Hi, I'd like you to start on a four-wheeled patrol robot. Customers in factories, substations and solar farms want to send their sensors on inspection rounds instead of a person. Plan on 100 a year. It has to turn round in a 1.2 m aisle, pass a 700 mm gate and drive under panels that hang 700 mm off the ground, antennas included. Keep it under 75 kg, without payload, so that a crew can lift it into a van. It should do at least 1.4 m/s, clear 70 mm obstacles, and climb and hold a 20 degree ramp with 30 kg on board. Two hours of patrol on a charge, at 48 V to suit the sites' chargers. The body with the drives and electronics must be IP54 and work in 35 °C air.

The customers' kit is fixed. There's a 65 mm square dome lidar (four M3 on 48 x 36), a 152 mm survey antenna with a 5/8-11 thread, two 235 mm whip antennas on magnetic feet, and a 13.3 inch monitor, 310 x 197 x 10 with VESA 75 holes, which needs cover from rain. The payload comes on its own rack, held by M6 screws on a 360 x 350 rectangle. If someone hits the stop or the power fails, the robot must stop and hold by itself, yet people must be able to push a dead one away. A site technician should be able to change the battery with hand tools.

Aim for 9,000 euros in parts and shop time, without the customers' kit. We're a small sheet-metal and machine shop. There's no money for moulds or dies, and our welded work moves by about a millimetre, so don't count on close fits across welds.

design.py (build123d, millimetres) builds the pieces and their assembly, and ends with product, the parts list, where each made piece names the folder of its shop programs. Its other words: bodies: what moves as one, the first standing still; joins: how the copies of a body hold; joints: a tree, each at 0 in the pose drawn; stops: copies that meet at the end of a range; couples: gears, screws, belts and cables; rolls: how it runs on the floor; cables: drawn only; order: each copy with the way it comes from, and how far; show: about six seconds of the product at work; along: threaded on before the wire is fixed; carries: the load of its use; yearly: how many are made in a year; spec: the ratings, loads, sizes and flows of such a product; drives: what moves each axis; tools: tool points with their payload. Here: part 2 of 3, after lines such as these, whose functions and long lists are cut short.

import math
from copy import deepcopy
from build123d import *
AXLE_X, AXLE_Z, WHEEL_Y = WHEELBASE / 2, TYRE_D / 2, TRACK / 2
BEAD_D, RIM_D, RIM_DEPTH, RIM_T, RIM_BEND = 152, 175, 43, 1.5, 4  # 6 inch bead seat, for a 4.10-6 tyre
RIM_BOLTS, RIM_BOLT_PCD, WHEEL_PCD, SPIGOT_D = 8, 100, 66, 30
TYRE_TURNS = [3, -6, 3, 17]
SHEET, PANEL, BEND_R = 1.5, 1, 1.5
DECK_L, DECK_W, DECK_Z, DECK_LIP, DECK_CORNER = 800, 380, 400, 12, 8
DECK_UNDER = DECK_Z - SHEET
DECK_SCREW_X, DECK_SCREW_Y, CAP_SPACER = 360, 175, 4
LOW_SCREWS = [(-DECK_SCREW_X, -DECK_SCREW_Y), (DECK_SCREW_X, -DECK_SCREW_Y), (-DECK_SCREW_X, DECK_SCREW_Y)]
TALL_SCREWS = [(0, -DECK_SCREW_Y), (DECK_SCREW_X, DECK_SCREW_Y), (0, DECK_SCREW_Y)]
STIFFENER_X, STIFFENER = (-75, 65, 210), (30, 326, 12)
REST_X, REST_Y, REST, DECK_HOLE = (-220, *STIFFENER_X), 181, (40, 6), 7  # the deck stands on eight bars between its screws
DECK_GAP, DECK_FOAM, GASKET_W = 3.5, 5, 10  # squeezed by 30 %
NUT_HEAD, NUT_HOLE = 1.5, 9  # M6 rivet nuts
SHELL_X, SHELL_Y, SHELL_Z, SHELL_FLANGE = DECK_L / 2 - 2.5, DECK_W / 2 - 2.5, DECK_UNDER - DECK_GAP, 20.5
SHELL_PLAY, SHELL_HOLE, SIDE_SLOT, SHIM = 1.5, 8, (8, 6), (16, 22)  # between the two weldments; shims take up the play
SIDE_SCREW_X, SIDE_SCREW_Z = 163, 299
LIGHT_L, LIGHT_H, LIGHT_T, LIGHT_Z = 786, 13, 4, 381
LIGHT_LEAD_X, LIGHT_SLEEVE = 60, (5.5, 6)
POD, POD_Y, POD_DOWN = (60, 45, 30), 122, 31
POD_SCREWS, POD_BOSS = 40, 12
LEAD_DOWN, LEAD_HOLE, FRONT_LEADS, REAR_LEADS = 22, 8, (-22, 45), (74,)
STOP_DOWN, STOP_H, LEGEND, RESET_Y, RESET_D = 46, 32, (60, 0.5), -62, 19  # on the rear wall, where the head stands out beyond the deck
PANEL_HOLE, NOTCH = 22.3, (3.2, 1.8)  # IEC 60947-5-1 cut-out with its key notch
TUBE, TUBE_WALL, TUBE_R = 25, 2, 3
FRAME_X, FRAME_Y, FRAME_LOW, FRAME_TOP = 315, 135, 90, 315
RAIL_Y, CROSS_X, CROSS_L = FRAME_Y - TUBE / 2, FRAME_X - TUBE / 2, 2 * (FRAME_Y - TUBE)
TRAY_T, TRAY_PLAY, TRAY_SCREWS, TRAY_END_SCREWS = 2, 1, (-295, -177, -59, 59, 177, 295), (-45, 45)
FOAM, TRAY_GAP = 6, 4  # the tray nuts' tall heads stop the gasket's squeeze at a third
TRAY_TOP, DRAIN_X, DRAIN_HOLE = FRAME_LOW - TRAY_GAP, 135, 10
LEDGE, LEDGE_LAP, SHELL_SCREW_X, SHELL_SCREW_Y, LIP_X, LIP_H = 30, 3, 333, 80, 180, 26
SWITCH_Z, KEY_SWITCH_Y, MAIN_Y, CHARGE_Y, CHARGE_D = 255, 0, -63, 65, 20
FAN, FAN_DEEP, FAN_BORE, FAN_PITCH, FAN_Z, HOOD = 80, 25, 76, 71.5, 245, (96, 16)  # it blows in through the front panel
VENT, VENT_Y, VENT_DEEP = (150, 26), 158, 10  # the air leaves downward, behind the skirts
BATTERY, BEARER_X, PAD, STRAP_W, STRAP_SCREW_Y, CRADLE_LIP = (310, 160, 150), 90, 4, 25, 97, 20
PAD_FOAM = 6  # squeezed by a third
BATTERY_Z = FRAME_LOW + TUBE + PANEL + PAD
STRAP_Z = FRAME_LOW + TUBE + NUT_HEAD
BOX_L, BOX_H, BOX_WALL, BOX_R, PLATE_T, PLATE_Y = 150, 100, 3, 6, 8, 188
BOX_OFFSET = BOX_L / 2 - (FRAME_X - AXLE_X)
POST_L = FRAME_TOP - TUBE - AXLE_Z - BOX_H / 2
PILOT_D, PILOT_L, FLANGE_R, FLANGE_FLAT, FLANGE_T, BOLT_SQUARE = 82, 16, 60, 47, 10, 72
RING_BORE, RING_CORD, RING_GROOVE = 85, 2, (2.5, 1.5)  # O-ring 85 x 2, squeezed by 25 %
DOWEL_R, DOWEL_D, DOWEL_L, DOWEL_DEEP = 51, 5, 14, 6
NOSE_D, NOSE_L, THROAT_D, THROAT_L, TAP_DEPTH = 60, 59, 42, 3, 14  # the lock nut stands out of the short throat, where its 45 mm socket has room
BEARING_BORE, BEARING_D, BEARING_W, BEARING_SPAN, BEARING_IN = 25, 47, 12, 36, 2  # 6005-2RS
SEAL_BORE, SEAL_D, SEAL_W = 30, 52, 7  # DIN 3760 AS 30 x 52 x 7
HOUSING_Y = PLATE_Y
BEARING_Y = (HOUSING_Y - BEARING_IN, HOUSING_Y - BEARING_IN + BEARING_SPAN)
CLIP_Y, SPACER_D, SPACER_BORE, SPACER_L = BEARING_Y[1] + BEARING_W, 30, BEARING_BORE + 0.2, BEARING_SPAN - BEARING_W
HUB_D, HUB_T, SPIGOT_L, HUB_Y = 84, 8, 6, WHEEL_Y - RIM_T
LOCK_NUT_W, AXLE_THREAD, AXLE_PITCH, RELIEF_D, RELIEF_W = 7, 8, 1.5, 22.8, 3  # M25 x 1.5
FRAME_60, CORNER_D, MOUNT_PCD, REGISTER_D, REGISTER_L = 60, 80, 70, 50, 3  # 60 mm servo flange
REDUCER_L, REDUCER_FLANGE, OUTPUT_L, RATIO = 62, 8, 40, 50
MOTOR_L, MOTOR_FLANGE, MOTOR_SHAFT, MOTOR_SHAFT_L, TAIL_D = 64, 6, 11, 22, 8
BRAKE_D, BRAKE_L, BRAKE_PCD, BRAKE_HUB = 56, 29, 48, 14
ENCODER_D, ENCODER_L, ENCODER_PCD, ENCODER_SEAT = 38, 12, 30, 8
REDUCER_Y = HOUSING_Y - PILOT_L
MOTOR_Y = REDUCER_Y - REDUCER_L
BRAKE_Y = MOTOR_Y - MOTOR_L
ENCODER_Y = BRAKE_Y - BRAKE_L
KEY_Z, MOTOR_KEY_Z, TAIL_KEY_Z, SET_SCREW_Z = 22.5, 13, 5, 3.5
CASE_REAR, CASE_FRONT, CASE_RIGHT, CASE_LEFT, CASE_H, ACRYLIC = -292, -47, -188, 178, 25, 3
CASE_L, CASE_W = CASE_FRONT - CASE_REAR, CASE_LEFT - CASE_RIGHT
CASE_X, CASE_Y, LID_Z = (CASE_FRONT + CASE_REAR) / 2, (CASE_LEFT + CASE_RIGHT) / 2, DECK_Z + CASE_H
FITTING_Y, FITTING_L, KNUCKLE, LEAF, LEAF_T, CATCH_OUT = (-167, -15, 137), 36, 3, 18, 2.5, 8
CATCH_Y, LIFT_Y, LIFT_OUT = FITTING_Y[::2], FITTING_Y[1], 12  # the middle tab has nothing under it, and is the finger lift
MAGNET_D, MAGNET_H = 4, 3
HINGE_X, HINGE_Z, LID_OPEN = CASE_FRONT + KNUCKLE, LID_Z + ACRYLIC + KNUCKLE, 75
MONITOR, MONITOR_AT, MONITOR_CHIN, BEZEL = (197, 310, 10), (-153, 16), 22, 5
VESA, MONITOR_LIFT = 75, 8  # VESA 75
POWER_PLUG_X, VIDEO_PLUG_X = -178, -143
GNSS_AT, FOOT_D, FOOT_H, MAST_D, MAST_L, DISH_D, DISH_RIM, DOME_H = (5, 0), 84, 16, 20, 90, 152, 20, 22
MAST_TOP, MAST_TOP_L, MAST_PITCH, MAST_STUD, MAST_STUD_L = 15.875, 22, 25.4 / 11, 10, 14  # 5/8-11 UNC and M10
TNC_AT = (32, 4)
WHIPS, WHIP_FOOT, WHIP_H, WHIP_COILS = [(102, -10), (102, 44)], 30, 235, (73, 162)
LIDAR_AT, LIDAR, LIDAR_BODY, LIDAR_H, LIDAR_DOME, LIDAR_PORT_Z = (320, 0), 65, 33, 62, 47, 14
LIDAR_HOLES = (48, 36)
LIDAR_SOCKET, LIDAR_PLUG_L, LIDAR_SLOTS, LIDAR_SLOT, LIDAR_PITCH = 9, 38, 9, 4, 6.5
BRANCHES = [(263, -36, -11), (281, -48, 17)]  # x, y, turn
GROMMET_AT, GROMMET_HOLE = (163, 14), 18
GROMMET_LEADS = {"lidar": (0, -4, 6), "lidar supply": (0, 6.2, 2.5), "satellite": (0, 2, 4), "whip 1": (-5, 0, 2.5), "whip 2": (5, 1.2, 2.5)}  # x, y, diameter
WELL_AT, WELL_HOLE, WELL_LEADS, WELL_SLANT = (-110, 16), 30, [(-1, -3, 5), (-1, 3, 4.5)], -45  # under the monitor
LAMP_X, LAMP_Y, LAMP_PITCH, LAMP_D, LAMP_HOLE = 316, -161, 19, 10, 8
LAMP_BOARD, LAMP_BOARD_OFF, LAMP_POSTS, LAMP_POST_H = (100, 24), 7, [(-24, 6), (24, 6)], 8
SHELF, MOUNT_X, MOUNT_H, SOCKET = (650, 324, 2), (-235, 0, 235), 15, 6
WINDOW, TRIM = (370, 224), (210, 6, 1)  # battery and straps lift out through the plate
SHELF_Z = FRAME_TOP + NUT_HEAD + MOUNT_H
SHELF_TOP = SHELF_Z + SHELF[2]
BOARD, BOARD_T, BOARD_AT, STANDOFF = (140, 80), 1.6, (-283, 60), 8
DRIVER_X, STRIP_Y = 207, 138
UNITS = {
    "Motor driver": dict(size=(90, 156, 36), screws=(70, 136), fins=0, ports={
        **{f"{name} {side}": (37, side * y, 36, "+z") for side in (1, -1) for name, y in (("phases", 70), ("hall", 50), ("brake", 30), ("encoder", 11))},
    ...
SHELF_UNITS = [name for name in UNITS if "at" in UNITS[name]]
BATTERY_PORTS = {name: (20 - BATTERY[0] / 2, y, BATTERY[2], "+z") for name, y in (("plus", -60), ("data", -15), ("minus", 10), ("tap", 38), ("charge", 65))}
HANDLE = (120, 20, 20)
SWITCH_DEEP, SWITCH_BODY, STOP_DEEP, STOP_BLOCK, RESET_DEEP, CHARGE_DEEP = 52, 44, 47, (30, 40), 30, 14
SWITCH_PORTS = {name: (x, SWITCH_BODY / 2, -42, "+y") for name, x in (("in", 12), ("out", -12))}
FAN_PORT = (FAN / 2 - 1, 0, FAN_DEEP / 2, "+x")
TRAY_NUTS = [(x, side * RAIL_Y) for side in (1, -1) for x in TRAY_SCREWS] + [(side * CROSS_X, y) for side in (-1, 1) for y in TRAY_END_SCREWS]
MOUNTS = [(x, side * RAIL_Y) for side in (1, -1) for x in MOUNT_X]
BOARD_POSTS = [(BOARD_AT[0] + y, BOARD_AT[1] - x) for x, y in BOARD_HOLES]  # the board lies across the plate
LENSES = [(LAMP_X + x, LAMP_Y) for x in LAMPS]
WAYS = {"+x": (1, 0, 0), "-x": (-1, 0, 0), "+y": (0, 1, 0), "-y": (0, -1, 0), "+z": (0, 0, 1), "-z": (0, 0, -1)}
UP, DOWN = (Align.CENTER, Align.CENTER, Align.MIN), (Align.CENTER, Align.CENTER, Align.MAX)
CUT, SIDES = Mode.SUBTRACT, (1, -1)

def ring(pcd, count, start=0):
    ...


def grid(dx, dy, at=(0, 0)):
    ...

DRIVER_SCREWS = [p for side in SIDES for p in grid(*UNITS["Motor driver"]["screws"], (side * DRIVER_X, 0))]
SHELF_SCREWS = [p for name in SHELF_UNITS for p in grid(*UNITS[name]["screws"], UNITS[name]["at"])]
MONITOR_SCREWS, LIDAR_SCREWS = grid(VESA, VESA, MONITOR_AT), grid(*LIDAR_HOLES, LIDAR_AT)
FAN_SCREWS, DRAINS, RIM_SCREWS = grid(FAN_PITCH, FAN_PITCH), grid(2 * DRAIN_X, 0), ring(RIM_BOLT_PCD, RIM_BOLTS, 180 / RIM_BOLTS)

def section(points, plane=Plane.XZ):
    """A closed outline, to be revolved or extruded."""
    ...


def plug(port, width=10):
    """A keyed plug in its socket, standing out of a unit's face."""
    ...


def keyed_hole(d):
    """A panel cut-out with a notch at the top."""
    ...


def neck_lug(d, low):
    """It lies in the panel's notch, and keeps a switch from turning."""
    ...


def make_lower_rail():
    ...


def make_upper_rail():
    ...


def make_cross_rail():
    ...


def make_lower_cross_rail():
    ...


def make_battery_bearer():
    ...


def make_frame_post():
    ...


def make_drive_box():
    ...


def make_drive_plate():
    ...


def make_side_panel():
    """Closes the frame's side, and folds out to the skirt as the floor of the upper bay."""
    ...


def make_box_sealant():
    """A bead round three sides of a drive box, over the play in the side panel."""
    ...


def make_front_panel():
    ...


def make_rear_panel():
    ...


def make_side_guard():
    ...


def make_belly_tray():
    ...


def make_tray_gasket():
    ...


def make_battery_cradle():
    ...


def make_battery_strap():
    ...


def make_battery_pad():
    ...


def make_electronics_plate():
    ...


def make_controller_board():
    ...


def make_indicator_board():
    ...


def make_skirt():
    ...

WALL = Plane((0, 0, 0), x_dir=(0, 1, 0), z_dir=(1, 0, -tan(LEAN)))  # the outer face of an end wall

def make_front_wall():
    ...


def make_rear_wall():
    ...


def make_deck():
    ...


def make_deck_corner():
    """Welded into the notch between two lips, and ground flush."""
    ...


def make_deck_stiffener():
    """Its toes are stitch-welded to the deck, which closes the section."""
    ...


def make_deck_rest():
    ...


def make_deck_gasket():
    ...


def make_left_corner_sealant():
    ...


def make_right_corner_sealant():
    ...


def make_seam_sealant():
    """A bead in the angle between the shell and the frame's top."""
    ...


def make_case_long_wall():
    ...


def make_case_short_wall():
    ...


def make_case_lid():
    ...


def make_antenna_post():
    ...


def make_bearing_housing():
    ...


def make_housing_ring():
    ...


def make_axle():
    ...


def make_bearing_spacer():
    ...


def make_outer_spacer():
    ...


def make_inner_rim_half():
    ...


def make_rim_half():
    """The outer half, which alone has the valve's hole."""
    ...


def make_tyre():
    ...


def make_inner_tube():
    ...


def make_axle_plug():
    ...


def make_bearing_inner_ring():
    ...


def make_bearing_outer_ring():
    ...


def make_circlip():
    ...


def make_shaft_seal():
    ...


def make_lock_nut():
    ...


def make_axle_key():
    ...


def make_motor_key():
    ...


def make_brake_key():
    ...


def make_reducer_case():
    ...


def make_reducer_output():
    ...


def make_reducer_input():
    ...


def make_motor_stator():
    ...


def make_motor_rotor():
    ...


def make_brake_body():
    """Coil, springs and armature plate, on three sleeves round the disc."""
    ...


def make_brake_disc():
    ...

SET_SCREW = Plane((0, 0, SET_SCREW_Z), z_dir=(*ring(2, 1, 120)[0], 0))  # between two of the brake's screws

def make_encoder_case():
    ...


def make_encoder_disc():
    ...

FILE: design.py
# ======== Bought units on the outside

def make_lidar_body():
    """Finned on three sides; the socket looks toward -x."""
    half = LIDAR / 2
    with BuildPart() as part:
        with BuildSketch():
            RectangleRounded(LIDAR, LIDAR, 4)
        extrude(amount=LIDAR_BODY)
        chamfer(part.edges().group_by(Axis.Z)[-1], 2)
        slots = [(k - LIDAR_SLOTS // 2) * LIDAR_PITCH for k in range(LIDAR_SLOTS)]
        for side in SIDES:
            with Locations(*[(x, side * half, 4) for x in slots]):
                Box(LIDAR_SLOT, 12, LIDAR_BODY, align=UP, mode=CUT)
                with Locations((0, 0, LIDAR_BODY - 9)):
                    Box(LIDAR_SLOT, 38, LIDAR_BODY, align=UP, mode=CUT)  # the fins run over the shoulder to the collar
        with Locations(*[(half, y, 4) for y in slots[1:-1]]):
            Box(6, LIDAR_SLOT, LIDAR_BODY, align=UP, mode=CUT)
        revolve(section([(0, LIDAR_BODY - 5), (28.5, LIDAR_BODY - 5), (28.5, LIDAR_BODY + 1), (27.5, LIDAR_BODY + 2), (26, LIDAR_BODY + 2), (26, LIDAR_BODY + 5), (25, LIDAR_BODY + 6), (0, LIDAR_BODY + 6)]), Axis.Z)
        face = Plane((-half, 0, LIDAR_PORT_Z), x_dir=(0, -1, 0), z_dir=(-1, 0, 0))
        with Locations(face):
            Cylinder(8.5, 2, align=UP)
            with Locations(*grid(44, 18, (0, 2))):
                Cylinder(2, 0.8, align=UP)  # screws of the socket's cover
        with BuildSketch(face):
            RegularPolygon(13 / 2, 6, major_radius=False)  # coupling nut on the M12 socket
        extrude(amount=LIDAR_SOCKET)
        with Locations(*grid(*LIDAR_HOLES)):
            Cylinder(3 / 2, 6, align=UP, mode=CUT)
    return part.part


def make_lidar_dome():
    r, high = LIDAR_DOME / 2, LIDAR_H - LIDAR_BODY - 6
    with BuildPart() as part:
        with Locations((0, 0, high - r)):
            Sphere(r)
        split(bisect_by=Plane.XY)
    return part.part


def make_lidar_plug():
    with BuildPart() as part:
        revolve(section([(0, 0), (7.5, 0), (7.5, 12), (7, 13), (7, LIDAR_PLUG_L - 10), (6, LIDAR_PLUG_L), (0, LIDAR_PLUG_L)]), Axis.Z)
        with Locations(*[(0, 0, z) for z in (3, 6, 9)]):
            Torus(7.7, 0.7, mode=CUT)
    return part.part


def branch_socket(wide, long, high):
    with BuildPart() as part:
        Box(wide, long, high, align=(Align.CENTER, Align.MAX, Align.MIN))
        fillet(part.edges().filter_by(Axis.Y), 2)
        with Locations(Plane((0, 0, 7), z_dir=(0, 1, 0))):
            Cone(5, 3, 7, align=UP)
        with Locations((0, -long, high / 2)):
            Box(wide - 4, 24, high - 4, mode=CUT)
    return part.part


def make_network_branch():
    return branch_socket(16, 34, 14)


def make_function_branch():
    return branch_socket(21, 28, 15)


def make_antenna_foot():
    with BuildPart() as part:
        revolve(section([(0, 0), (FOOT_D / 2 - 1, 0), (FOOT_D / 2 - 1, 4), (FOOT_D / 2, 4), (FOOT_D / 2, FOOT_H), (0, FOOT_H)]), Axis.Z)
        fillet(part.edges().group_by(Axis.Z)[-1], 2)
        with Locations((0, 0, FOOT_H)):
            Hole(MAST_STUD / 2, MAST_STUD_L + 1)
    return part.part


def make_antenna_base():
    r = DISH_D / 2
    with BuildPart() as part:
        revolve(section([(0, 0), (17, 0), (19, 8), (42, 8), (r - 3, DISH_RIM - 2), (r, DISH_RIM), (r, DISH_RIM + 4), (0, DISH_RIM + 4)]), Axis.Z)
        Cylinder(MAST_TOP / 2, MAST_TOP_L + 1, align=UP, mode=CUT)
        with Locations((*TNC_AT, 9)):
            Cylinder(7, 24, align=DOWN)  # TNC socket and plug
    return part.part


def make_antenna_radome():
    r = DISH_D / 2 - 2
    with BuildPart() as part:
        with BuildSketch(Plane.XZ) as profile:
            with BuildLine():
                Polyline((0, DOME_H), (0, 0), (r, 0), (r, 7))
                TangentArc((0, DOME_H), (r, 7), tangent=(1, 0))
            make_face()
            fillet(profile.vertices().sort_by_distance((r, 7))[0], 4)
        revolve(axis=Axis.Z)
    return part.part


def make_whip_antenna():
    wire, foot = 0.9, WHIP_FOOT / 2
    with BuildPart() as part:
        with BuildSketch(Plane.XZ):
            with BuildLine():
                Polyline((0, WHIP_H), (0, 0), (foot, 0), (foot, 5))
                ThreePointArc((foot, 5), (12, 8.5), (7, 10))
                Polyline((7, 10), (5, 12), (4, 26), (3, 27), (2.5, 42), (1.6, 43), (1.6, 48), (wire, 48), (wire, WHIP_COILS[0]))
                for low, onward in zip(WHIP_COILS, (WHIP_COILS[1], WHIP_H - 12)):
                    Line((wire, low), (3.4, low))
                    for turn in range(6):
                        ThreePointArc((3.4, low + 2.6 * turn), (4.5, low + 2.6 * turn + 1.3), (3.4, low + 2.6 * (turn + 1)))
                    Polyline((3.4, low + 2.6 * 6), (wire, low + 2.6 * 6), (wire, onward))
                Polyline((wire, WHIP_H - 12), (1.8, WHIP_H - 11), (2.2, WHIP_H - 1.5), (1, WHIP_H), (0, WHIP_H))
            make_face()
        revolve(axis=Axis.Z)
    return part.part


SCREEN = (MONITOR[0] - MONITOR_CHIN - BEZEL, MONITOR[1] - 2 * BEZEL, 1)


def make_monitor_case():
    with BuildPart() as part:
        with BuildSketch():
            RectangleRounded(MONITOR[0], MONITOR[1], 2)
        extrude(amount=MONITOR[2])
        chamfer(part.edges().group_by(Axis.Z)[-1], 0.6)
        with Locations(((MONITOR_CHIN - BEZEL) / 2, 0, MONITOR[2] - 0.4)):
            Box(SCREEN[0] + 2.4, SCREEN[1] + 2.4, 2 * SCREEN[2], mode=CUT)
        with Locations(*grid(VESA, VESA)):
            Cylinder(4 / 2, 6, align=UP, mode=CUT)
        with Locations(*[(x - MONITOR_AT[0], -MONITOR[1] / 2, MONITOR[2] / 2) for x in (POWER_PLUG_X, (POWER_PLUG_X + VIDEO_PLUG_X) / 2, VIDEO_PLUG_X)]):
            Box(9, 12, 3, mode=CUT)  # two USB-C and a mini HDMI socket
    return part.part


def make_monitor_screen():
    with BuildPart() as part:
        Box(*SCREEN, align=UP)
    return part.part


def make_power_plug():
    with BuildPart() as part:
        Box(9, 5.5, 3, align=(Align.CENTER, Align.MIN, Align.CENTER))
        with Locations(Rot(90, 0, 0)):
            Cylinder(4.5, 20, align=UP)
        with Locations(Plane((0, -15, 0), z_dir=(-1, 0, 0))):
            Cylinder(4, 25, align=UP)
            with Locations(*[(0, 0, z) for z in (7, 23.5)]):
                Cylinder(4.4, 2)  # collars
            with Locations((0, 0, 15)):
                with PolarLocations(4, 12):
                    Box(0.6, 0.8, 12, mode=CUT)  # knurl
    return part.part


def make_video_plug():
    with BuildPart() as part:
        Box(14, 19, 8, align=(Align.CENTER, Align.MAX, Align.CENTER))
        fillet(part.edges().filter_by(Axis.Y), 2.5)
        Box(9, 5.5, 3, align=(Align.CENTER, Align.MIN, Align.CENTER))
        with Locations(Plane((0, -19, 0), z_dir=(0, -1, 0))):
            Cone(3.2, 2.6, 8, align=UP)
            with Locations(*[(0, 0, z) for z in (1.5, 4, 6.5)]):
                Cylinder(3.8, 1.3)  # ribs of the strain relief
    return part.part


def hinge_leaf(plate, knuckles, pin):
    """A leaf about the hinge's axis, y."""
    with BuildPart() as part:
        extrude(section(plate), FITTING_L / 2, both=True)
        with Locations(Rot(90, 0, 0)):
            Cylinder(KNUCKLE + 0.2, FITTING_L, mode=CUT)
            for at, length in knuckles:
                with Locations((0, 0, at)):
                    Cylinder(KNUCKLE, length)
        for at, length in knuckles:
            extrude(section(plate, Plane.XZ.offset(at)), length / 2, both=True)
        with Locations(Rot(90, 0, 0)):
            Cylinder(1 if pin else 1.05, FITTING_L, mode=Mode.ADD if pin else CUT)
    return part.part


def make_hinge_wall_leaf():
    return hinge_leaf([(-KNUCKLE, -LEAF - KNUCKLE), (LEAF_T - KNUCKLE, -LEAF - KNUCKLE), (LEAF_T - KNUCKLE, -0.5), (-KNUCKLE + 1, -1.5), (-KNUCKLE, -KNUCKLE - 0.5)], [(-13.5, 9), (13.5, 9)], True)


def make_hinge_lid_leaf():
    return hinge_leaf([(-LEAF - KNUCKLE, -KNUCKLE), (-KNUCKLE - 0.5, -KNUCKLE), (-1.5, -KNUCKLE + 1), (-0.5, LEAF_T - KNUCKLE), (-LEAF - KNUCKLE, LEAF_T - KNUCKLE)], [(0, 17.6)], False)


def make_lid_catch():
    with BuildPart() as part:
        extrude(section([(0, 0), (-CATCH_OUT, 0), (-CATCH_OUT, -5), (-LEAF_T, -8), (-LEAF_T, -LEAF), (0, -LEAF)]), FITTING_L / 2, both=True)
        with Locations((-CATCH_OUT / 2, 0, 0)):
            Hole(MAGNET_D / 2 + 0.1, MAGNET_H)
    return part.part


def make_catch_magnet():
    with BuildPart() as part:
        Cylinder(MAGNET_D / 2, MAGNET_H, align=UP)
    return part.part


def make_ranging_pod():
    with BuildPart() as part:
        with BuildSketch():
            RectangleRounded(POD[0], POD[1], 7)
        extrude(amount=POD[2])
        fillet(part.edges().group_by(Axis.Z)[-1], 3)
        Cylinder(POD_BOSS / 2, 8, align=DOWN)
        with Locations(*[(x, y, POD[2]) for x, y in grid(26, 0)]):
            CounterSinkHole(7.5, 10, 4, counter_sink_angle=90)  # transducers
        with Locations(*grid(POD_SCREWS, 0)):
            Cylinder(4 / 2, 10, align=UP, mode=CUT)
    return part.part


def make_stub_aerial():
    with BuildPart() as part:
        Cylinder(LEAD_HOLE / 2, SHEET + 0.1, align=DOWN)
        with Locations((0, 0, -10)):
            Cone(LEAD_HOLE / 2 - 1, LEAD_HOLE / 2 + 0.6, 10 - SHEET - 0.1, align=UP)  # barb
        Cylinder(5.5, 6, align=UP)
        with Locations(Location((0, 0, 4), (-14, -22, 0))):
            Cone(3, 2.4, 37, align=UP)
    return part.part


def make_light_strip():
    with BuildPart() as part:
        Box(LIGHT_L, LIGHT_T, LIGHT_H, align=(Align.CENTER, Align.MIN, Align.CENTER))
        fillet(part.edges().filter_by(Axis.X).group_by(Axis.Y)[-1], 1.5)
        with Locations(Location((LIGHT_LEAD_X, 0, 0), (90, 0, 0))):
            Cylinder(LIGHT_SLEEVE[0] / 2, LIGHT_SLEEVE[1], align=UP)  # the lead's sleeve fills the hole in the skirt
    return part.part


def make_indicator_lens():
    with BuildPart() as part:
        revolve(section([(0, 1), (LAMP_D / 2 - 1, 1), (LAMP_D / 2, 0), (LAMP_HOLE / 2 - 0.1, 0), (LAMP_HOLE / 2 - 0.1, -4), (LAMP_HOLE / 2 - 1, -6.5), (0, -6.5)]), Axis.Z)
    return part.part


def grommet(hole, flange, leads, slant=0):
    """It closes round each of its leads, and grips it."""
    with BuildPart() as part:
        revolve(section([(0, 2), (flange / 2 - 1, 2), (flange / 2, 0), (hole / 2 + 0.15, 0), (hole / 2 + 0.15, -SHEET), (flange / 2, -SHEET), (flange / 2 - 1, -SHEET - 2), (0, -SHEET - 2)]), Axis.Z)
        for x, y, d in leads:
            with Locations(Location((x, y, 0), (0, slant, 0))):
                Cylinder(d / 2, 20, mode=CUT)
    return part.part


def make_deck_grommet():
    return grommet(GROMMET_HOLE, 22, GROMMET_LEADS.values())


def make_monitor_grommet():
    return grommet(WELL_HOLE, 34, WELL_LEADS, WELL_SLANT)


def make_lead_grommet():
    return grommet(LEAD_HOLE, 11, [(0, 0, 3)])


# ======== Bought units inside

def cased(size, screws, fins, ports):
    """A unit in its case, with M4 holes in the base and a plug in each socket."""
    with BuildPart() as part:
        with BuildSketch():
            RectangleRounded(size[0], size[1], 3)
        extrude(amount=size[2])
        chamfer(part.edges().group_by(Axis.Z)[-1], 1)
        for k in range(fins):
            with Locations(((k - (fins - 1) / 2) * 9, 0, size[2])):
                Box(5, size[1], 10 if size[2] < 35 else 6, mode=CUT)
        if screws:
            with Locations(*grid(*screws)):
                Cylinder(4 / 2, 8, align=UP, mode=CUT)
        add([plug(port) for port in ports.values()])
    return part.part


def unit(name):
    return cased(*(UNITS[name][key] for key in ("size", "screws", "fins", "ports")))


def make_battery():
    with BuildPart() as part:
        add(cased(BATTERY, None, 0, BATTERY_PORTS))
        with Locations((0, 0, BATTERY[2])):
            Box(*HANDLE, align=UP)
            Box(HANDLE[0] - 20, HANDLE[1], HANDLE[2] - 4, align=UP, mode=CUT)  # carrying handle
    return part.part


def make_motor_driver():
    return unit("Motor driver")


def make_fuse_holder():
    return unit("Fuse holder")


def make_tap_fuse():
    return unit("Tap fuse")


def make_contactor():
    return unit("Contactor")


def make_safety_relay():
    return unit("Safety relay")


def make_charge_guard():
    return unit("Charge guard")


def make_brake_buffer():
    return unit("Brake buffer")


def make_converter():
    return unit("Converter 24 V")


def make_radio_receiver():
    return unit("Radio receiver")


def make_computer():
    return unit("Computer")


def make_rtk_receiver():
    return unit("RTK receiver")


def make_router():
    return unit("Router")


def make_stop_button_body():
    with BuildPart() as part:
        revolve(section([(0, 14), (10, 14), (10, 8), (14.75, 8), (14.75, 0), (11, 0), (11, -17), (0, -17)]), Axis.Z)
        add(neck_lug(PANEL_HOLE, 0.2 - SHEET))
    return part.part


def make_stop_button_head():
    with BuildPart() as part:
        revolve(section([(0, 14), (14, 14), (20, 21), (20, STOP_H - 4), (14, STOP_H - 1), (0, STOP_H)]), Axis.Z)
    return part.part


def make_stop_legend():
    with BuildPart() as part:
        with BuildSketch():
            Circle(LEGEND[0] / 2)
            add(keyed_hole(PANEL_HOLE), mode=CUT)
        extrude(amount=-LEGEND[1])
    return part.part


def make_contact_block():
    with BuildPart() as part:
        with Locations((0, 0, -17)):
            Box(*STOP_BLOCK, STOP_DEEP - 17, align=DOWN)
    return part.part


def make_key_switch_body():
    with BuildPart() as part:
        revolve(section([(0, 9), (13, 9), (15, 7), (15, 0), (11, 0), (11, -17), (0, -17)]), Axis.Z)
        add(neck_lug(PANEL_HOLE, 0.2 - SHEET))
        with Locations((0, 0, 9)):
            Box(2, 8, 18, align=DOWN, mode=CUT)
    return part.part


def make_reset_button():
    with BuildPart() as part:
        revolve(section([(0, 2), (6.7, 2), (6.7, 1), (7, 1), (7, 2), (10, 2), (11, 1), (11, 0), (RESET_D / 2, 0), (RESET_D / 2, -14), (8, -14), (8, -RESET_DEEP), (0, -RESET_DEEP)]), Axis.Z)
    return part.part


def make_reset_nut():
    return nut(RESET_D, 22, 3)


def make_panel_nut():
    with BuildPart() as part:
        with BuildSketch():
            RegularPolygon(27 / 2, 8, major_radius=False)
            Circle(22 / 2, mode=CUT)
        extrude(amount=6)
    return part.part


def make_main_switch_body():
    with BuildPart() as part:
        with Locations((0, 0, -SHEET)):
            Box(SWITCH_BODY, SWITCH_BODY, SWITCH_DEEP - SHEET, align=DOWN)
            fillet(part.edges().filter_by(Axis.Z), 3)
            Cylinder(22 / 2, 12 + SHEET, align=UP)
        add(neck_lug(PANEL_HOLE, -SHEET))
        with Locations((0, 0, 12)):
            Box(7, 7, 10, align=DOWN, mode=CUT)
        add([plug(port) for port in SWITCH_PORTS.values()])
    return part.part


def make_main_switch_knob():
    with BuildPart() as part:
        with Locations((0, 0, 12)):
            Cylinder(14, 8, align=UP)
            Box(9, 40, 22, align=UP)
            Box(7, 7, 9, align=DOWN)
        fillet(part.edges().group_by(Axis.Z)[-1], 2)
    return part.part


def make_charge_socket():
    """Its live contacts are sleeves, sunk in the face."""
    with BuildPart() as part:
        add([sleeve(0, (CHARGE_D, -CHARGE_DEEP, 12), (26, -SHEET - 2.5, -SHEET)), neck_lug(CHARGE_D, -SHEET)])
        with Locations(*[(x, y, 12) for x, y in ring(11, 3)]):
            Hole(2.5 / 2, 10)
    return part.part


def make_charge_cap():
    with BuildPart() as part:
        add(sleeve(0, (24, 3, 14)))
        Cylinder(19.4 / 2, 12, align=UP, mode=CUT)
    return part.part


def make_charge_socket_nut():
    return nut(CHARGE_D, 25, 2)


def make_fan_frame():
    """The air leaves past the struts, at z = 0."""
    with BuildPart() as part:
        with BuildSketch(Plane.XY, Plane.XY.offset(FAN_DEEP - 4)):
            RectangleRounded(FAN, FAN, 3.5)
        extrude(amount=4)
        Cylinder(FAN / 2 - 0.2, FAN_DEEP, align=UP)
        add(plug(FAN_PORT, 7))
        Hole(FAN_BORE / 2)
        Cylinder(35 / 2, 3, align=UP)
        for turn in (0, 90):
            Box(FAN_BORE + 1, 4, 3, rotation=(0, 0, turn), align=UP)
        with Locations(*FAN_SCREWS):
            Hole(4.3 / 2)
    return part.part


def make_fan_rotor():
    with BuildPart() as part:
        with Locations((0, 0, 14)):
            with PolarLocations(26, 7):
                Box(20, 20, 1, rotation=(45, 0, 0))  # flat blades
        with Locations((0, 0, 3)):
            Cylinder(35 / 2, FAN_DEEP - 4, align=UP)
        Cylinder(FAN_BORE / 2 - 1, FAN_DEEP, align=UP, mode=Mode.INTERSECT)
    return part.part


def make_fan_hood():
    """Its louvres slope down and out."""
    side, deep = HOOD
    with BuildPart() as part:
        with BuildSketch():
            RectangleRounded(side, side, 5)
            RectangleRounded(side - 4, side - 4, 3, mode=CUT)
        extrude(amount=deep)
        with Locations(*[(0, 8 * k, deep - 5) for k in range(-5, 6)]):
            Box(side - 2, 11, 1.2, rotation=(-45, 0, 0))
        with Locations(*[(x, y, deep) for x, y in FAN_SCREWS]):
            Cylinder(13 / 2, deep, align=DOWN)
            CounterBoreHole(5.5 / 2, 10 / 2, deep - 3)
    return part.part


def make_fan_filter():
    with BuildPart() as part:
        with BuildSketch():
            RectangleRounded(HOOD[0] - 4, HOOD[0] - 4, 3)
            with Locations(*FAN_SCREWS):
                Circle(13 / 2, mode=CUT)
        extrude(amount=6)
    return part.part


def make_vent_grille():
    with BuildPart() as part:
        Box(VENT[0] + 6, VENT[1] + 6, 1.5, align=UP)
        Box(VENT[0] - 0.4, VENT[1] - 0.4, VENT_DEEP, align=DOWN)
        with Locations((0, 0, 1.5 - VENT_DEEP)):
            Box(VENT[0] - 4, VENT[1] - 4, 2 * VENT_DEEP, align=UP, mode=CUT)
        with GridLocations(6, 0, 24, 1):
            Box(4, VENT[1] - 6, 3 * VENT_DEEP, mode=CUT)
    return part.part


def make_vent_filter():
    with BuildPart() as part:
        with Locations((0, 0, 1.5 - VENT_DEEP)):
            Box(VENT[0] - 4, VENT[1] - 4, 6, align=UP)
    return part.part


def make_drain_valve():
    """A slit that water opens from inside, and spray shuts; it lies flush with the tray's floor."""
    with BuildPart() as part:
        add(sleeve(0, (DRAIN_HOLE + 0.3, -TRAY_T, 0), (15, -TRAY_T - 2, -TRAY_T)))
        Hole(6 / 2, TRAY_T + 1)
        Box(5, 0.2, 10, mode=CUT)
    return part.part


def make_edge_trim():
    length, deep, wall = TRIM
    with BuildPart() as part:
        Box(deep, length, SHELF[2] + 2 * wall, align=(Align.MIN, Align.CENTER, Align.CENTER))
        fillet(part.edges().filter_by(Axis.Y).group_by(Axis.X)[0], 1.5)
        with Locations((wall, 0, 0)):
            Box(deep, length, SHELF[2], align=(Align.MIN, Align.CENTER, Align.CENTER), mode=CUT)
    return part.part


def make_rubber_mount():
    with BuildPart() as part:
        Cylinder(10, MOUNT_H, align=UP)
        Cylinder(6 / 2, 15, align=DOWN)
        with Locations((0, 0, MOUNT_H)):
            Hole(6 / 2, 7)
    return part.part


# ======== Fasteners

def screw(d, length, head, high, key, domed=False):
    """ISO 4762, or ISO 7380 if domed."""
    with BuildPart() as part:
        with BuildSketch(Plane.XZ):
            with BuildLine():
                Polyline((0.2 * head if domed else 0.45 * head, high), (0, high), (0, -length), (0.4 * d, -length), (d / 2, 0.1 * d - length), (d / 2, 0), (head / 2, 0), (head / 2, 0.15 * high if domed else 0.9 * high))
                if domed:
                    RadiusArc((head / 2, 0.15 * high), (0.2 * head, high), -0.55 * head)
                else:
                    Line((head / 2, 0.9 * high), (0.45 * head, high))
            make_face()
        revolve(axis=Axis.Z)
        with BuildSketch(Plane.XY.offset(high)):
            RegularPolygon(key / 2, 6, major_radius=False)
        extrude(amount=-0.55 * high, mode=CUT)
    return part.part


CAP_HEADS = {3: (5.5, 3, 2.5), 4: (7, 4, 3), 5: (8.5, 5, 4), 6: (10, 6, 5), 8: (13, 8, 6)}
BUTTON_HEADS = {3: (5.7, 1.65, 2), 4: (7.6, 2.2, 2.5), 5: (9.5, 2.75, 3), 6: (10.5, 3.3, 4)}
SCREWS = {"Housing bolt": ("ISO4762", 8, 20), "Reducer screw": ("ISO4762", 5, 20), "Motor screw": ("ISO4762", 4, 14), "Brake screw": ("ISO4762", 3, 35), "Encoder screw": ("ISO4762", 3, 12),
          "Body screw": ("ISO7380", 6, 20), "Short screw": ("ISO7380", 6, 8), "Deck screw": ("ISO7380", 6, 20), "Deck cap screw": ("ISO4762", 6, 25),
          "Side screw": ("ISO7380", 5, 8), "Unit screw": ("ISO7380", 4, 8), "Pod screw": ("ISO7380", 4, 10), "Monitor screw": ("ISO7380", 4, 14), "Small screw": ("ISO7380", 3, 6)}


def make_screw(name):
    standard, d, length = SCREWS[name]
    return screw(d, length, *(BUTTON_HEADS if standard == "ISO7380" else CAP_HEADS)[d], domed=standard == "ISO7380")


def nut(d, flats, high):
    with BuildPart() as part:
        with BuildSketch():
            RegularPolygon(flats / 2, 6, major_radius=False)
            Circle(d / 2, mode=CUT)
        extrude(amount=high)
    return part.part


def sleeve(bore, *steps):
    """A turned part: its bore, and (diameter, from, to) along z."""
    with BuildPart() as part:
        for d, low, high in steps:
            with Locations((0, 0, low)):
                Cylinder(d / 2, high - low, align=UP)
        if bore:
            Hole(bore / 2)
    return part.part


def make_rim_nut():
    with BuildPart() as part:
        add([nut(6, 10, 6), sleeve(6, (14.2, 0, 1.1))])
    return part.part


def flange_bolt(d, length, flats, high, flange):
    """DIN 6921."""
    with BuildPart() as part:
        with BuildSketch():
            RegularPolygon(flats / 2, 6, major_radius=False)
        extrude(amount=high)
        revolve(section([(0, -length), (0.4 * d, -length), (d / 2, 0.1 * d - length), (d / 2, 0), (flange / 2, 0), (flange / 2, 1.1), (flats / 2 - 0.5, 2.2), (0, 2.2)]), Axis.Z)
    return part.part


def make_rim_bolt():
    return flange_bolt(6, 12, 10, 6.6, 14.2)


def make_wheel_bolt():
    return flange_bolt(8, 12, 13, 8.1, 17)


def make_fan_screw():
    return screw(5, 10, 8, 2.5, 3, domed=True)


def make_set_screw():
    with BuildPart() as part:
        Cylinder(3 / 2, 3, align=DOWN)
        chamfer(part.edges().group_by(Axis.Z)[0], 0.35)
        with BuildSketch():
            RegularPolygon(1.5 / 2, 6, major_radius=False)
        extrude(amount=-1.2, mode=CUT)
    return part.part


def make_dowel():
    with BuildPart() as part:
        Cylinder(DOWEL_D / 2, DOWEL_L, align=UP)
        chamfer(part.edges().filter_by(GeomType.CIRCLE), 0.5)
    return part.part


def rivet_nut(head):
    with BuildPart() as part:
        add(sleeve(0, (13, 0, head), (NUT_HOLE, -21, 0)))
        with Locations((0, 0, head)):
            Hole(6 / 2, head + 19)
            Hole(6.4 / 2, head + 7.5)
    return part.part


def make_rivet_nut():
    return rivet_nut(NUT_HEAD)


def make_tray_nut():
    return rivet_nut(TRAY_GAP)


def make_side_shim():
    with BuildPart() as part:
        with BuildSketch():
            RectangleRounded(*SHIM, 2)
            with Locations((0, SHIM[1] / 2)):
                SlotCenterToCenter(SHIM[1], 5.5, rotation=90, mode=CUT)
        extrude(amount=SHELL_PLAY)
    return part.part


def make_clinch_nut_m5():
    return sleeve(5, (8.7, 0, 2), (6.4, -0.9, 0))


def make_clinch_nut_m6():
    return sleeve(6, (11, 0, 4), (8.7, -0.9, 0))


def make_standoff():
    return sleeve(3, (4.2, 0, STANDOFF))


def make_weld_bush():
    with BuildPart() as part:
        add(sleeve(0, (6, -LAMP_POST_H, 0), (7.5, -1, 0)))
        with Locations((0, 0, -LAMP_POST_H)):
            Cylinder(3 / 2, LAMP_POST_H - 2, align=UP, mode=CUT)
    return part.part


def make_monitor_spacer():
    return sleeve(4.3, (8, 0, MONITOR_LIFT))


def make_deck_washer():
    return sleeve(DECK_HOLE, (13, 0, DECK_GAP - NUT_HEAD))


def make_cap_spacer():
    return sleeve(6.4, (14, 0, CAP_SPACER))


# ======== Where each copy lies

HALF_TURN, OVER = Rot(0, 0, 180), Rot(180, 0, 0)
ENDS = [Location(), HALF_TURN]  # front and rear, or left and right
CORNERS = {"front left": (1, 1), "front right": (1, -1), "rear left": (-1, 1), "rear right": (-1, -1)}

AXLES = [Plane((sx * AXLE_X, 0, AXLE_Z), x_dir=(-sx, 0, 0), z_dir=(0, sy, 0)).location for sx, sy in CORNERS.values()]
WALLS = [end * Pos(SHELL_X, 0, SHELL_Z) * WALL.location for end in ENDS]
PODS = [wall * Pos(side * POD_Y, -POD_DOWN, 0) for wall in WALLS for side in SIDES]
DISH_Z, MONITOR_Z, PLUG_Y = DECK_Z + FOOT_H + MAST_L, DECK_Z + MONITOR_LIFT, MONITOR_AT[1] - MONITOR[1] / 2
LAMP_BOARD_AT = Pos(LAMP_X, LAMP_Y + LAMP_BOARD_OFF, DECK_UNDER - LAMP_POST_H - BOARD_T)


def on_axles(station, spots=((0, 0),), turn=Location()):
    return [axle * Pos(x, y, station) * turn for axle in AXLES for x, y in spots]


def level(spots, z, turn=Location()):
    return [Pos(x, y, z) * turn for x, y in spots]


def on_rear_panel(y, out=0):
    return Plane((-FRAME_X - SHEET - out, y, SWITCH_Z), x_dir=(0, -1, 0), z_dir=(-1, 0, 0)).location


ACROSS = Rot(0, 0, 90)
STRAP_NUTS = grid(2 * BEARER_X, 2 * STRAP_SCREW_Y)
STOP_AT, FAN_AT = WALLS[1] * Pos(0, -STOP_DOWN, 0), Plane.YZ.offset(FRAME_X + SHEET).location * Pos(0, FAN_Z, 0)
SHELL_NUTS = [(sx * SHELL_SCREW_X, sy * SHELL_SCREW_Y) for sx in SIDES for sy in SIDES]
AT = {
    "Lower rail": level([(0, RAIL_Y), (0, -RAIL_Y)], FRAME_LOW + TUBE / 2, OVER),
    "Upper rail": level([(0, RAIL_Y), (0, -RAIL_Y)], FRAME_TOP - TUBE / 2),
    "Cross rail": level(grid(2 * CROSS_X, 0), FRAME_TOP - TUBE / 2, ACROSS),
    "Lower cross rail": level(grid(2 * CROSS_X, 0), FRAME_LOW + TUBE / 2, ACROSS * OVER),
    "Battery bearer": level(grid(2 * BEARER_X, 0), FRAME_LOW + TUBE / 2, ACROSS),
    "Frame post": [Location((sx * CROSS_X, sy * RAIL_Y, FRAME_TOP - TUBE - POST_L / 2), (0, 90, 0)) for sx, sy in CORNERS.values()],
    "Drive box": on_axles(FRAME_Y - TUBE, [(BOX_OFFSET, 0)]),
    "Drive plate": on_axles(PLATE_Y),
    "Side panel": [end * Pos(0, FRAME_Y, FRAME_TOP) for end in ENDS],
    "Box sealant": on_axles(FRAME_Y + PANEL, [(BOX_OFFSET, 0)]),
    "Front panel": [Pos(FRAME_X, 0, FRAME_TOP)],
    "Rear panel": [HALF_TURN * Pos(FRAME_X, 0, FRAME_TOP)],
    "Side guard": [end * Pos(0, FRAME_Y, FRAME_LOW + TUBE / 2) for end in ENDS],
    "Battery cradle": [Pos(0, 0, FRAME_LOW + TUBE)],
    "Tray nut": level(TRAY_NUTS, FRAME_LOW, OVER),
    "Rivet nut": level(STRAP_NUTS, FRAME_LOW + TUBE) + level(MOUNTS, FRAME_TOP) + level(LOW_SCREWS + TALL_SCREWS, SHELL_Z),
    "Clinch nut M5": [end * Location((x, SHELL_Y - SHEET - SHELL_PLAY - PANEL, SIDE_SCREW_Z), (90, 0, 0)) for end in ENDS for x in (-SIDE_SCREW_X, SIDE_SCREW_X)],
    "Side shim": [end * Location((x, SHELL_Y - SHEET, SIDE_SCREW_Z), (90, 0, 0)) for end in ENDS for x in (-SIDE_SCREW_X, SIDE_SCREW_X)],
    "Clinch nut M6": level(SHELL_NUTS, FRAME_TOP - SHEET, OVER),
    "Belly tray": [Pos(0, 0, TRAY_TOP)],
    "Tray gasket": [Pos(0, 0, TRAY_TOP - (FOAM - TRAY_GAP) / 2)],
    "Drain valve": level(DRAINS, TRAY_TOP),
    "Fan": [FAN_AT * Pos(0, 0, -SHEET - FAN_DEEP)],
    "Fan hood": [FAN_AT],
    "Fan screw": [FAN_AT * Pos(x, y, 3) for x, y in FAN_SCREWS],
    "Vent": [end * Pos(0, VENT_Y, FRAME_TOP) for end in ENDS],
    "Motor driver": [end * Pos(-DRIVER_X, 0, TRAY_TOP) for end in ENDS],
    "Battery": [Pos(0, 0, BATTERY_Z)],
    "Battery pad": [Pos(x, 0, z) for z in (BATTERY_Z - PAD, BATTERY_Z + BATTERY[2] + PAD - PAD_FOAM) for x in (-BEARER_X, BEARER_X)],
    "Battery strap": level(grid(2 * BEARER_X, 0), STRAP_Z),
    "Stop button": [STOP_AT * Pos(0, 0, LEGEND[1])],
    "Reset button": [STOP_AT * Pos(RESET_Y, 0, 0)],
    "Reset nut": [STOP_AT * Pos(RESET_Y, 0, -SHEET) * OVER],
    "Key switch": [on_rear_panel(KEY_SWITCH_Y)],
    "Main switch": [on_rear_panel(MAIN_Y)],
    "Charge socket": [on_rear_panel(CHARGE_Y)],
    "Panel nut": [STOP_AT * Pos(0, 0, -SHEET) * OVER, on_rear_panel(MAIN_Y), on_rear_panel(KEY_SWITCH_Y, -SHEET) * OVER],
    "Rubber mount": level(MOUNTS, FRAME_TOP + NUT_HEAD),
    "Electronics plate": [Pos(0, 0, SHELF_Z)],
    "Edge trim": [end * Pos(WINDOW[0] / 2 - TRIM[2], 0, SHELF_Z + SHELF[2] / 2) for end in ENDS],
    "Standoff": level(BOARD_POSTS, SHELF_Z),
    "Controller board": [Location((*BOARD_AT, SHELF_Z + STANDOFF), (0, 0, -90))],
    **{name: [Location((*UNITS[name]["at"], SHELF_TOP), (0, 0, UNITS[name].get("turn", 0)))] for name in SHELF_UNITS},
    "Skirt": [end * Pos(0, SHELL_Y, SHELL_Z) for end in ENDS],
    "Front wall": [Pos(SHELL_X, 0, SHELL_Z)],
    "Rear wall": [HALF_TURN * Pos(SHELL_X, 0, SHELL_Z)],
    "Light strip": [end * Pos(0, SHELL_Y, LIGHT_Z) for end in ENDS],
    "Ranging pod": PODS,
    "Lead grommet": [WALLS[0] * Pos(y, -LEAD_DOWN, 0) for y in FRONT_LEADS],
    "Stub aerial": [WALLS[1] * Pos(y, -LEAD_DOWN, 0) for y in REAR_LEADS],
    "Deck gasket": [Pos(0, 0, SHELL_Z - (DECK_FOAM - DECK_GAP) / 2)],  # gaskets and pads are drawn unsqueezed
    **{f"{name} corner sealant": [end * Pos(SHELL_X, side * (SHELL_Y - SHEET), SHELL_Z) for end in ENDS] for name, side in (("Left", 1), ("Right", -1))},
    "Seam sealant": [Pos(0, 0, FRAME_TOP)],
    "Deck washer": level(LOW_SCREWS + TALL_SCREWS, SHELL_Z + NUT_HEAD),
    "Deck rest": level([(x, side * REST_Y) for x in REST_X for side in SIDES], SHELL_Z),
    "Deck": [Pos(0, 0, DECK_Z)],
    "Deck corner": [Location((sx * (DECK_L / 2 - DECK_CORNER), sy * (DECK_W / 2 - DECK_CORNER), DECK_Z), (0, 0, turn)) for (sx, sy), turn in zip(CORNERS.values(), (0, -90, 90, 180))],
    "Deck stiffener": [Pos(x, 0, DECK_UNDER) for x in STIFFENER_X],
    "Weld bush": [LAMP_BOARD_AT * Pos(x, y, BOARD_T + LAMP_POST_H) for x, y in LAMP_POSTS],
    "Indicator board": [LAMP_BOARD_AT],
    "Indicator lens": level(LENSES, DECK_Z),
    "Deck grommet": [Pos(*GROMMET_AT, DECK_Z)],
    "Monitor grommet": [Pos(*WELL_AT, DECK_Z)],
    "Monitor spacer": level(MONITOR_SCREWS, DECK_Z),
    "Monitor case": [Pos(*MONITOR_AT, MONITOR_Z)],
    "Monitor screen": [Pos(MONITOR_AT[0] + (MONITOR_CHIN - BEZEL) / 2, MONITOR_AT[1], MONITOR_Z + MONITOR[2] - 0.4 - SCREEN[2])],
    "Power plug": [Pos(POWER_PLUG_X, PLUG_Y, MONITOR_Z + MONITOR[2] / 2)],
    "Video plug": [Pos(VIDEO_PLUG_X, PLUG_Y, MONITOR_Z + MONITOR[2] / 2)],
    "Case long wall": level(grid(CASE_L - ACRYLIC, 0, (CASE_X, CASE_Y)), DECK_Z, ACROSS * Rot(90, 0, 0)),
    "Case short wall": level(grid(0, CASE_W - ACRYLIC, (CASE_X, CASE_Y)), DECK_Z, Rot(90, 0, 0)),
    "Case lid": [Pos(CASE_X, CASE_Y, LID_Z)],
    "Hinge": [Pos(HINGE_X, y, HINGE_Z) for y in FITTING_Y],
    "Lid catch": [Pos(CASE_REAR, y, LID_Z) for y in CATCH_Y],
    "Catch magnet": [Pos(CASE_REAR - CATCH_OUT / 2, y, z) for z in (LID_Z - MAGNET_H, LID_Z) for y in CATCH_Y],
    "Antenna foot": [Pos(*GNSS_AT, DECK_Z)],
    "Antenna post": [Pos(*GNSS_AT, DECK_Z + FOOT_H)],
    "Antenna base": [Pos(*GNSS_AT, DISH_Z)],
    "Antenna radome": [Pos(*GNSS_AT, DISH_Z + DISH_RIM + 4)],
    "Whip antenna": level(WHIPS, DECK_Z),
    "Lidar body": [Pos(*LIDAR_AT, DECK_Z)],
    "Lidar dome": [Pos(*LIDAR_AT, DECK_Z + LIDAR_BODY + 6)],
    "Lidar plug": [Location((LIDAR_AT[0] - LIDAR / 2 - LIDAR_SOCKET, LIDAR_AT[1], DECK_Z + LIDAR_PORT_Z), (0, -90, 0))],
    **{name: [Location((x, y, DECK_Z), (0, 0, turn))] for name, (x, y, turn) in zip(("Network branch", "Function branch"), BRANCHES)},
    "Cap spacer": level(TALL_SCREWS, DECK_Z),
    "Dowel": on_axles(PLATE_Y - DOWEL_DEEP, [(DOWEL_R, 0)]),
    "Housing ring": on_axles(HOUSING_Y + RING_GROOVE[1] / 2),
    "Bearing housing": on_axles(HOUSING_Y),
    "Bearing": [axle * Pos(0, 0, y) for axle in AXLES for y in BEARING_Y],
    "Bearing spacer": on_axles(BEARING_Y[0] + BEARING_W),
    "Circlip": on_axles(CLIP_Y),
    "Shaft seal": on_axles(HOUSING_Y + NOSE_L - SEAL_W),
    "Axle": on_axles(HUB_Y),
    "Axle plug": on_axles(HUB_Y + SPIGOT_L),
    "Lock nut": on_axles(BEARING_Y[0] - LOCK_NUT_W),
    "Axle key": on_axles(REDUCER_Y + KEY_Z),
    "Reducer": on_axles(REDUCER_Y),
    "Motor": on_axles(MOTOR_Y),
    "Motor key": on_axles(MOTOR_Y + MOTOR_KEY_Z),
    "Brake key": on_axles(BRAKE_Y - TAIL_KEY_Z),
    "Brake": on_axles(BRAKE_Y, turn=OVER),
    "Encoder": on_axles(ENCODER_Y, turn=OVER),
    "Set screw": on_axles(ENCODER_Y, turn=OVER * SET_SCREW.location * Pos(0, 0, TAIL_D / 2 + 3)),
    "Wheel bolt": on_axles(WHEEL_Y + RIM_T, ring(WHEEL_PCD, 4)),
    "Rim half": on_axles(WHEEL_Y),
    "Inner rim half": on_axles(WHEEL_Y, turn=OVER),
    "Rim nut": on_axles(WHEEL_Y + RIM_T, RIM_SCREWS),
    "Tyre": [place * Rot(0, 0, turn) for place, turn in zip(on_axles(WHEEL_Y), TYRE_TURNS)],
    "Inner tube": on_axles(WHEEL_Y),
    "Housing bolt": on_axles(HOUSING_Y + FLANGE_T, grid(BOLT_SQUARE, BOLT_SQUARE)),
    "Reducer screw": on_axles(REDUCER_Y - REDUCER_FLANGE, ring(MOUNT_PCD, 4), OVER),
    "Motor screw": on_axles(MOTOR_Y - MOTOR_FLANGE, ring(MOUNT_PCD, 4, 45), OVER),
    "Brake screw": on_axles(ENCODER_Y, ring(BRAKE_PCD, 3, 60), OVER),
    "Encoder screw": on_axles(ENCODER_Y - ENCODER_SEAT, ring(ENCODER_PCD, 2, 90), OVER),
    "Rim bolt": on_axles(HUB_Y, RIM_SCREWS, OVER),
    "Body screw": level(TRAY_NUTS, TRAY_TOP - TRAY_T, OVER) + level(STRAP_NUTS, STRAP_Z + SHEET),
    "Short screw": level(MOUNTS, SHELF_TOP) + level(SHELL_NUTS, FRAME_TOP + SHEET),
    "Deck screw": level(LOW_SCREWS, DECK_Z),
    "Deck cap screw": level(TALL_SCREWS, DECK_Z + CAP_SPACER),
    "Side screw": [end * Location((x, SHELL_Y, SIDE_SCREW_Z), (-90, 0, 0)) for end in ENDS for x in (-SIDE_SCREW_X, SIDE_SCREW_X)],
    "Unit screw": level(DRIVER_SCREWS, TRAY_TOP - TRAY_T, OVER) + level(SHELF_SCREWS, SHELF_Z, OVER),
    "Pod screw": [pod * Pos(x, y, -SHEET) * OVER for pod in PODS for x, y in grid(POD_SCREWS, 0)],
    "Monitor screw": level(MONITOR_SCREWS, DECK_UNDER, OVER),
    "Small screw": level(BOARD_POSTS, SHELF_Z + STANDOFF + BOARD_T) + level(LIDAR_SCREWS, DECK_UNDER, OVER) + [LAMP_BOARD_AT * Pos(x, y, 0) * OVER for x, y in LAMP_POSTS],
}


def placed(piece, name):
    return [place * piece for place in AT[name]]


def screws(name):
    return placed(make_screw(name), name)


if __name__ == "__main__":
    assembly = Compound(children=[
        *placed(make_deck(), "Deck"),  # Deck
        *placed(make_deck_corner(), "Deck corner"),  # Deck corner
        *placed(make_deck_stiffener(), "Deck stiffener"),  # Deck stiffener
        *placed(make_deck_gasket(), "Deck gasket"),  # Deck gasket
        *placed(make_deck_washer(), "Deck washer"),  # Deck washer
        *placed(make_deck_rest(), "Deck rest"),  # Deck rest
        *placed(make_left_corner_sealant(), "Left corner sealant"),  # Left corner sealant
        *placed(make_right_corner_sealant(), "Right corner sealant"),  # Right corner sealant
        *placed(make_seam_sealant(), "Seam sealant"),  # Seam sealant
        *placed(make_skirt(), "Skirt"),  # Skirt
        *placed(make_front_wall(), "Front wall"),  # Front wall
        *placed(make_rear_wall(), "Rear wall"),  # Rear wall
        *placed(make_light_strip(), "Light strip"),  # Light strip
        *placed(make_ranging_pod(), "Ranging pod"),  # Ranging pod
        *placed(make_lead_grommet(), "Lead grommet"),  # Lead grommet
        *placed(make_stub_aerial(), "Stub aerial"),  # Stub aerial
        *placed(make_lower_rail(), "Lower rail"),  # Lower rail
        *placed(make_upper_rail(), "Upper rail"),  # Upper rail
        *placed(make_cross_rail(), "Cross rail"),  # Cross rail
        *placed(make_lower_cross_rail(), "Lower cross rail"),  # Lower cross rail
        *placed(make_battery_bearer(), "Battery bearer"),  # Battery bearer
        *placed(make_frame_post(), "Frame post"),  # Frame post
        *placed(make_drive_box(), "Drive box"),  # Drive box
        *placed(make_drive_plate(), "Drive plate"),  # Drive plate
        *placed(make_side_panel(), "Side panel"),  # Side panel
        *placed(make_box_sealant(), "Box sealant"),  # Box sealant
        *placed(make_side_shim(), "Side shim"),  # Side shim
        *placed(make_front_panel(), "Front panel"),  # Front panel
        *placed(make_rear_panel(), "Rear panel"),  # Rear panel
        *placed(make_side_guard(), "Side guard"),  # Side guard
        *placed(make_belly_tray(), "Belly tray"),  # Belly tray
        *placed(make_tray_gasket(), "Tray gasket"),  # Tray gasket
        *placed(make_drain_valve(), "Drain valve"),  # Drain valve
        *placed(make_fan_frame(), "Fan"),  # Fan frame
        *placed(make_fan_rotor(), "Fan"),  # Fan rotor
        *placed(make_fan_hood(), "Fan hood"),  # Fan hood
        *placed(make_fan_filter(), "Fan hood"),  # Fan filter
        *placed(make_fan_screw(), "Fan screw"),  # Fan screw
        *placed(make_vent_grille(), "Vent"),  # Vent grille
        *placed(make_vent_filter(), "Vent"),  # Vent filter
        *placed(make_battery_cradle(), "Battery cradle"),  # Battery cradle
        *placed(make_battery_pad(), "Battery pad"),  # Battery pad
        *placed(make_battery(), "Battery"),  # Battery
        *placed(make_battery_strap(), "Battery strap"),  # Battery strap
        *placed(make_motor_driver(), "Motor driver"),  # Motor driver
        *placed(make_stop_button_body(), "Stop button"),  # Stop button body
        *placed(make_stop_button_head(), "Stop button"),  # Stop button head
        *placed(make_contact_block(), "Stop button"),  # Stop button contacts
        *placed(make_stop_legend(), "Stop button"),  # Stop legend
        *placed(make_reset_button(), "Reset button"),  # Reset button
        *placed(make_reset_nut(), "Reset nut"),  # Reset nut
        *placed(make_key_switch_body(), "Key switch"),  # Key switch body
        *placed(make_contact_block(), "Key switch"),  # Key switch contacts
        *placed(make_main_switch_body(), "Main switch"),  # Main switch body
        *placed(make_main_switch_knob(), "Main switch"),  # Main switch knob
        *placed(make_panel_nut(), "Panel nut"),  # Panel nut
        *placed(make_charge_socket(), "Charge socket"),  # Charge socket
        *placed(make_charge_socket_nut(), "Charge socket"),  # Charge socket nut
        *placed(make_charge_cap(), "Charge socket"),  # Charge cap
        *placed(make_rubber_mount(), "Rubber mount"),  # Rubber mount
        *placed(make_electronics_plate(), "Electronics plate"),  # Electronics plate
        *placed(make_edge_trim(), "Edge trim"),  # Edge trim
        *placed(make_standoff(), "Standoff"),  # Standoff
        *placed(make_controller_board(), "Controller board"),  # Controller board
        *placed(make_fuse_holder(), "Fuse holder"),  # Fuse holder
        *placed(make_tap_fuse(), "Tap fuse"),  # Tap fuse
        *placed(make_contactor(), "Contactor"),  # Contactor
        *placed(make_safety_relay(), "Safety relay"),  # Safety relay
        *placed(make_charge_guard(), "Charge guard"),  # Charge guard
        *placed(make_brake_buffer(), "Brake buffer"),  # Brake buffer
        *placed(make_converter(), "Converter 24 V"),  # Converter 24 V
        *placed(make_converter(), "Converter 12 V"),  # Converter 12 V
        *placed(make_radio_receiver(), "Radio receiver"),  # Radio receiver
        *placed(make_computer(), "Computer"),  # Computer
        *placed(make_rtk_receiver(), "RTK receiver"),  # RTK receiver
        *placed(make_router(), "Router"),  # Router
        *placed(make_weld_bush(), "Weld bush"),  # Weld bush
        *placed(make_indicator_board(), "Indicator board"),  # Indicator board
        *placed(make_indicator_lens(), "Indicator lens"),  # Indicator lens
        *placed(make_deck_grommet(), "Deck grommet"),  # Deck grommet
        *placed(make_monitor_grommet(), "Monitor grommet"),  # Monitor grommet
        *placed(make_monitor_spacer(), "Monitor spacer"),  # Monitor spacer
        *placed(make_monitor_case(), "Monitor case"),  # Monitor case
        *placed(make_monitor_screen(), "Monitor screen"),  # Monitor screen
        *placed(make_power_plug(), "Power plug"),  # Power plug
        *placed(make_video_plug(), "Video plug"),  # Video plug
        *placed(make_case_long_wall(), "Case long wall"),  # Case long wall
        *placed(make_case_short_wall(), "Case short wall"),  # Case short wall
        *placed(make_case_lid(), "Case lid"),  # Case lid
        *placed(make_hinge_wall_leaf(), "Hinge"),  # Hinge wall leaf
        *placed(make_hinge_lid_leaf(), "Hinge"),  # Hinge lid leaf
        *placed(make_lid_catch(), "Lid catch"),  # Lid catch
        *placed(make_catch_magnet(), "Catch magnet"),  # Catch magnet
        *placed(make_antenna_foot(), "Antenna foot"),  # Antenna foot
        *placed(make_antenna_post(), "Antenna post"),  # Antenna post
        *placed(make_antenna_base(), "Antenna base"),  # Antenna base
        *placed(make_antenna_radome(), "Antenna radome"),  # Antenna radome
        *placed(make_whip_antenna(), "Whip antenna"),  # Whip antenna
        *placed(make_lidar_body(), "Lidar body"),  # Lidar body
        *placed(make_lidar_dome(), "Lidar dome"),  # Lidar dome
        *placed(make_lidar_plug(), "Lidar plug"),  # Lidar plug
        *placed(make_network_branch(), "Network branch"),  # Network branch
        *placed(make_function_branch(), "Function branch"),  # Function branch
        *placed(make_dowel(), "Dowel"),  # Dowel
        *placed(make_housing_ring(), "Housing ring"),  # Housing ring
        *placed(make_bearing_housing(), "Bearing housing"),  # Bearing housing
        *placed(make_bearing_outer_ring(), "Bearing"),  # Bearing outer ring
        *placed(make_bearing_inner_ring(), "Bearing"),  # Bearing inner ring
        *placed(make_bearing_spacer(), "Bearing spacer"),  # Bearing spacer
        *placed(make_outer_spacer(), "Bearing spacer"),  # Outer spacer
        *placed(make_circlip(), "Circlip"),  # Circlip
        *placed(make_shaft_seal(), "Shaft seal"),  # Shaft seal
        *placed(make_axle(), "Axle"),  # Axle
        *placed(make_axle_plug(), "Axle plug"),  # Axle plug
        *placed(make_lock_nut(), "Lock nut"),  # Lock nut
        *placed(make_axle_key(), "Axle key"),  # Axle key
        *placed(make_reducer_case(), "Reducer"),  # Reducer case
        *placed(make_reducer_output(), "Reducer"),  # Reducer output
        *placed(make_reducer_input(), "Reducer"),  # Reducer input
        *placed(make_motor_stator(), "Motor"),  # Motor stator
        *placed(make_motor_rotor(), "Motor"),  # Motor rotor
        *placed(make_motor_key(), "Motor key"),  # Motor key
        *placed(make_brake_key(), "Brake key"),  # Brake key
        *placed(make_brake_body(), "Brake"),  # Brake body
        *placed(make_brake_disc(), "Brake"),  # Brake disc
        *placed(make_encoder_case(), "Encoder"),  # Encoder case
        *placed(make_encoder_disc(), "Encoder"),  # Encoder disc
        *placed(make_set_screw(), "Set screw"),  # Set screw
        *placed(make_wheel_bolt(), "Wheel bolt"),  # Wheel bolt
        *placed(make_rim_half(), "Rim half"),  # Rim half
        *placed(make_inner_rim_half(), "Inner rim half"),  # Inner rim half
        *placed(make_rim_bolt(), "Rim bolt"),  # Rim bolt
        *placed(make_rim_nut(), "Rim nut"),  # Rim nut
        *placed(make_tyre(), "Tyre"),  # Tyre
        *placed(make_inner_tube(), "Inner tube"),  # Inner tube
        *placed(make_rivet_nut(), "Rivet nut"),  # Rivet nut
        *placed(make_tray_nut(), "Tray nut"),  # Tray nut
        *placed(make_clinch_nut_m5(), "Clinch nut M5"),  # Clinch nut M5
        *placed(make_clinch_nut_m6(), "Clinch nut M6"),  # Clinch nut M6
        *placed(make_cap_spacer(), "Cap spacer"),  # Cap spacer
        *screws("Housing bolt"),  # Housing bolt
        *screws("Reducer screw"),  # Reducer screw
        *screws("Motor screw"),  # Motor screw
        *screws("Brake screw"),  # Brake screw
        *screws("Encoder screw"),  # Encoder screw
        *screws("Body screw"),  # Body screw
        *screws("Short screw"),  # Short screw
        *screws("Deck screw"),  # Deck screw
        *screws("Deck cap screw"),  # Deck cap screw
        *screws("Side screw"),  # Side screw
        *screws("Unit screw"),  # Unit screw
        *screws("Pod screw"),  # Pod screw
        *screws("Monitor screw"),  # Monitor screw
        *screws("Small screw"),  # Small screw
    ])


# ======== Wiring

def end_at(place, point, way):
    """Where a cable leaves a piece, and which way."""
    start = (place * Pos(*point)).position
    return start, ((place * Pos(Vector(point) + Vector(way))).position - start).normalized()


def socket(place, port):
    return end_at(place, Vector(port[:3]) + Vector(WAYS[port[3]]) * SOCKET, WAYS[port[3]])


def of(name, port, copy=0):
    return socket(AT[name][copy], UNITS[name]["ports"][port])


def battery(port):
    return socket(AT["Battery"][0], BATTERY_PORTS[port])
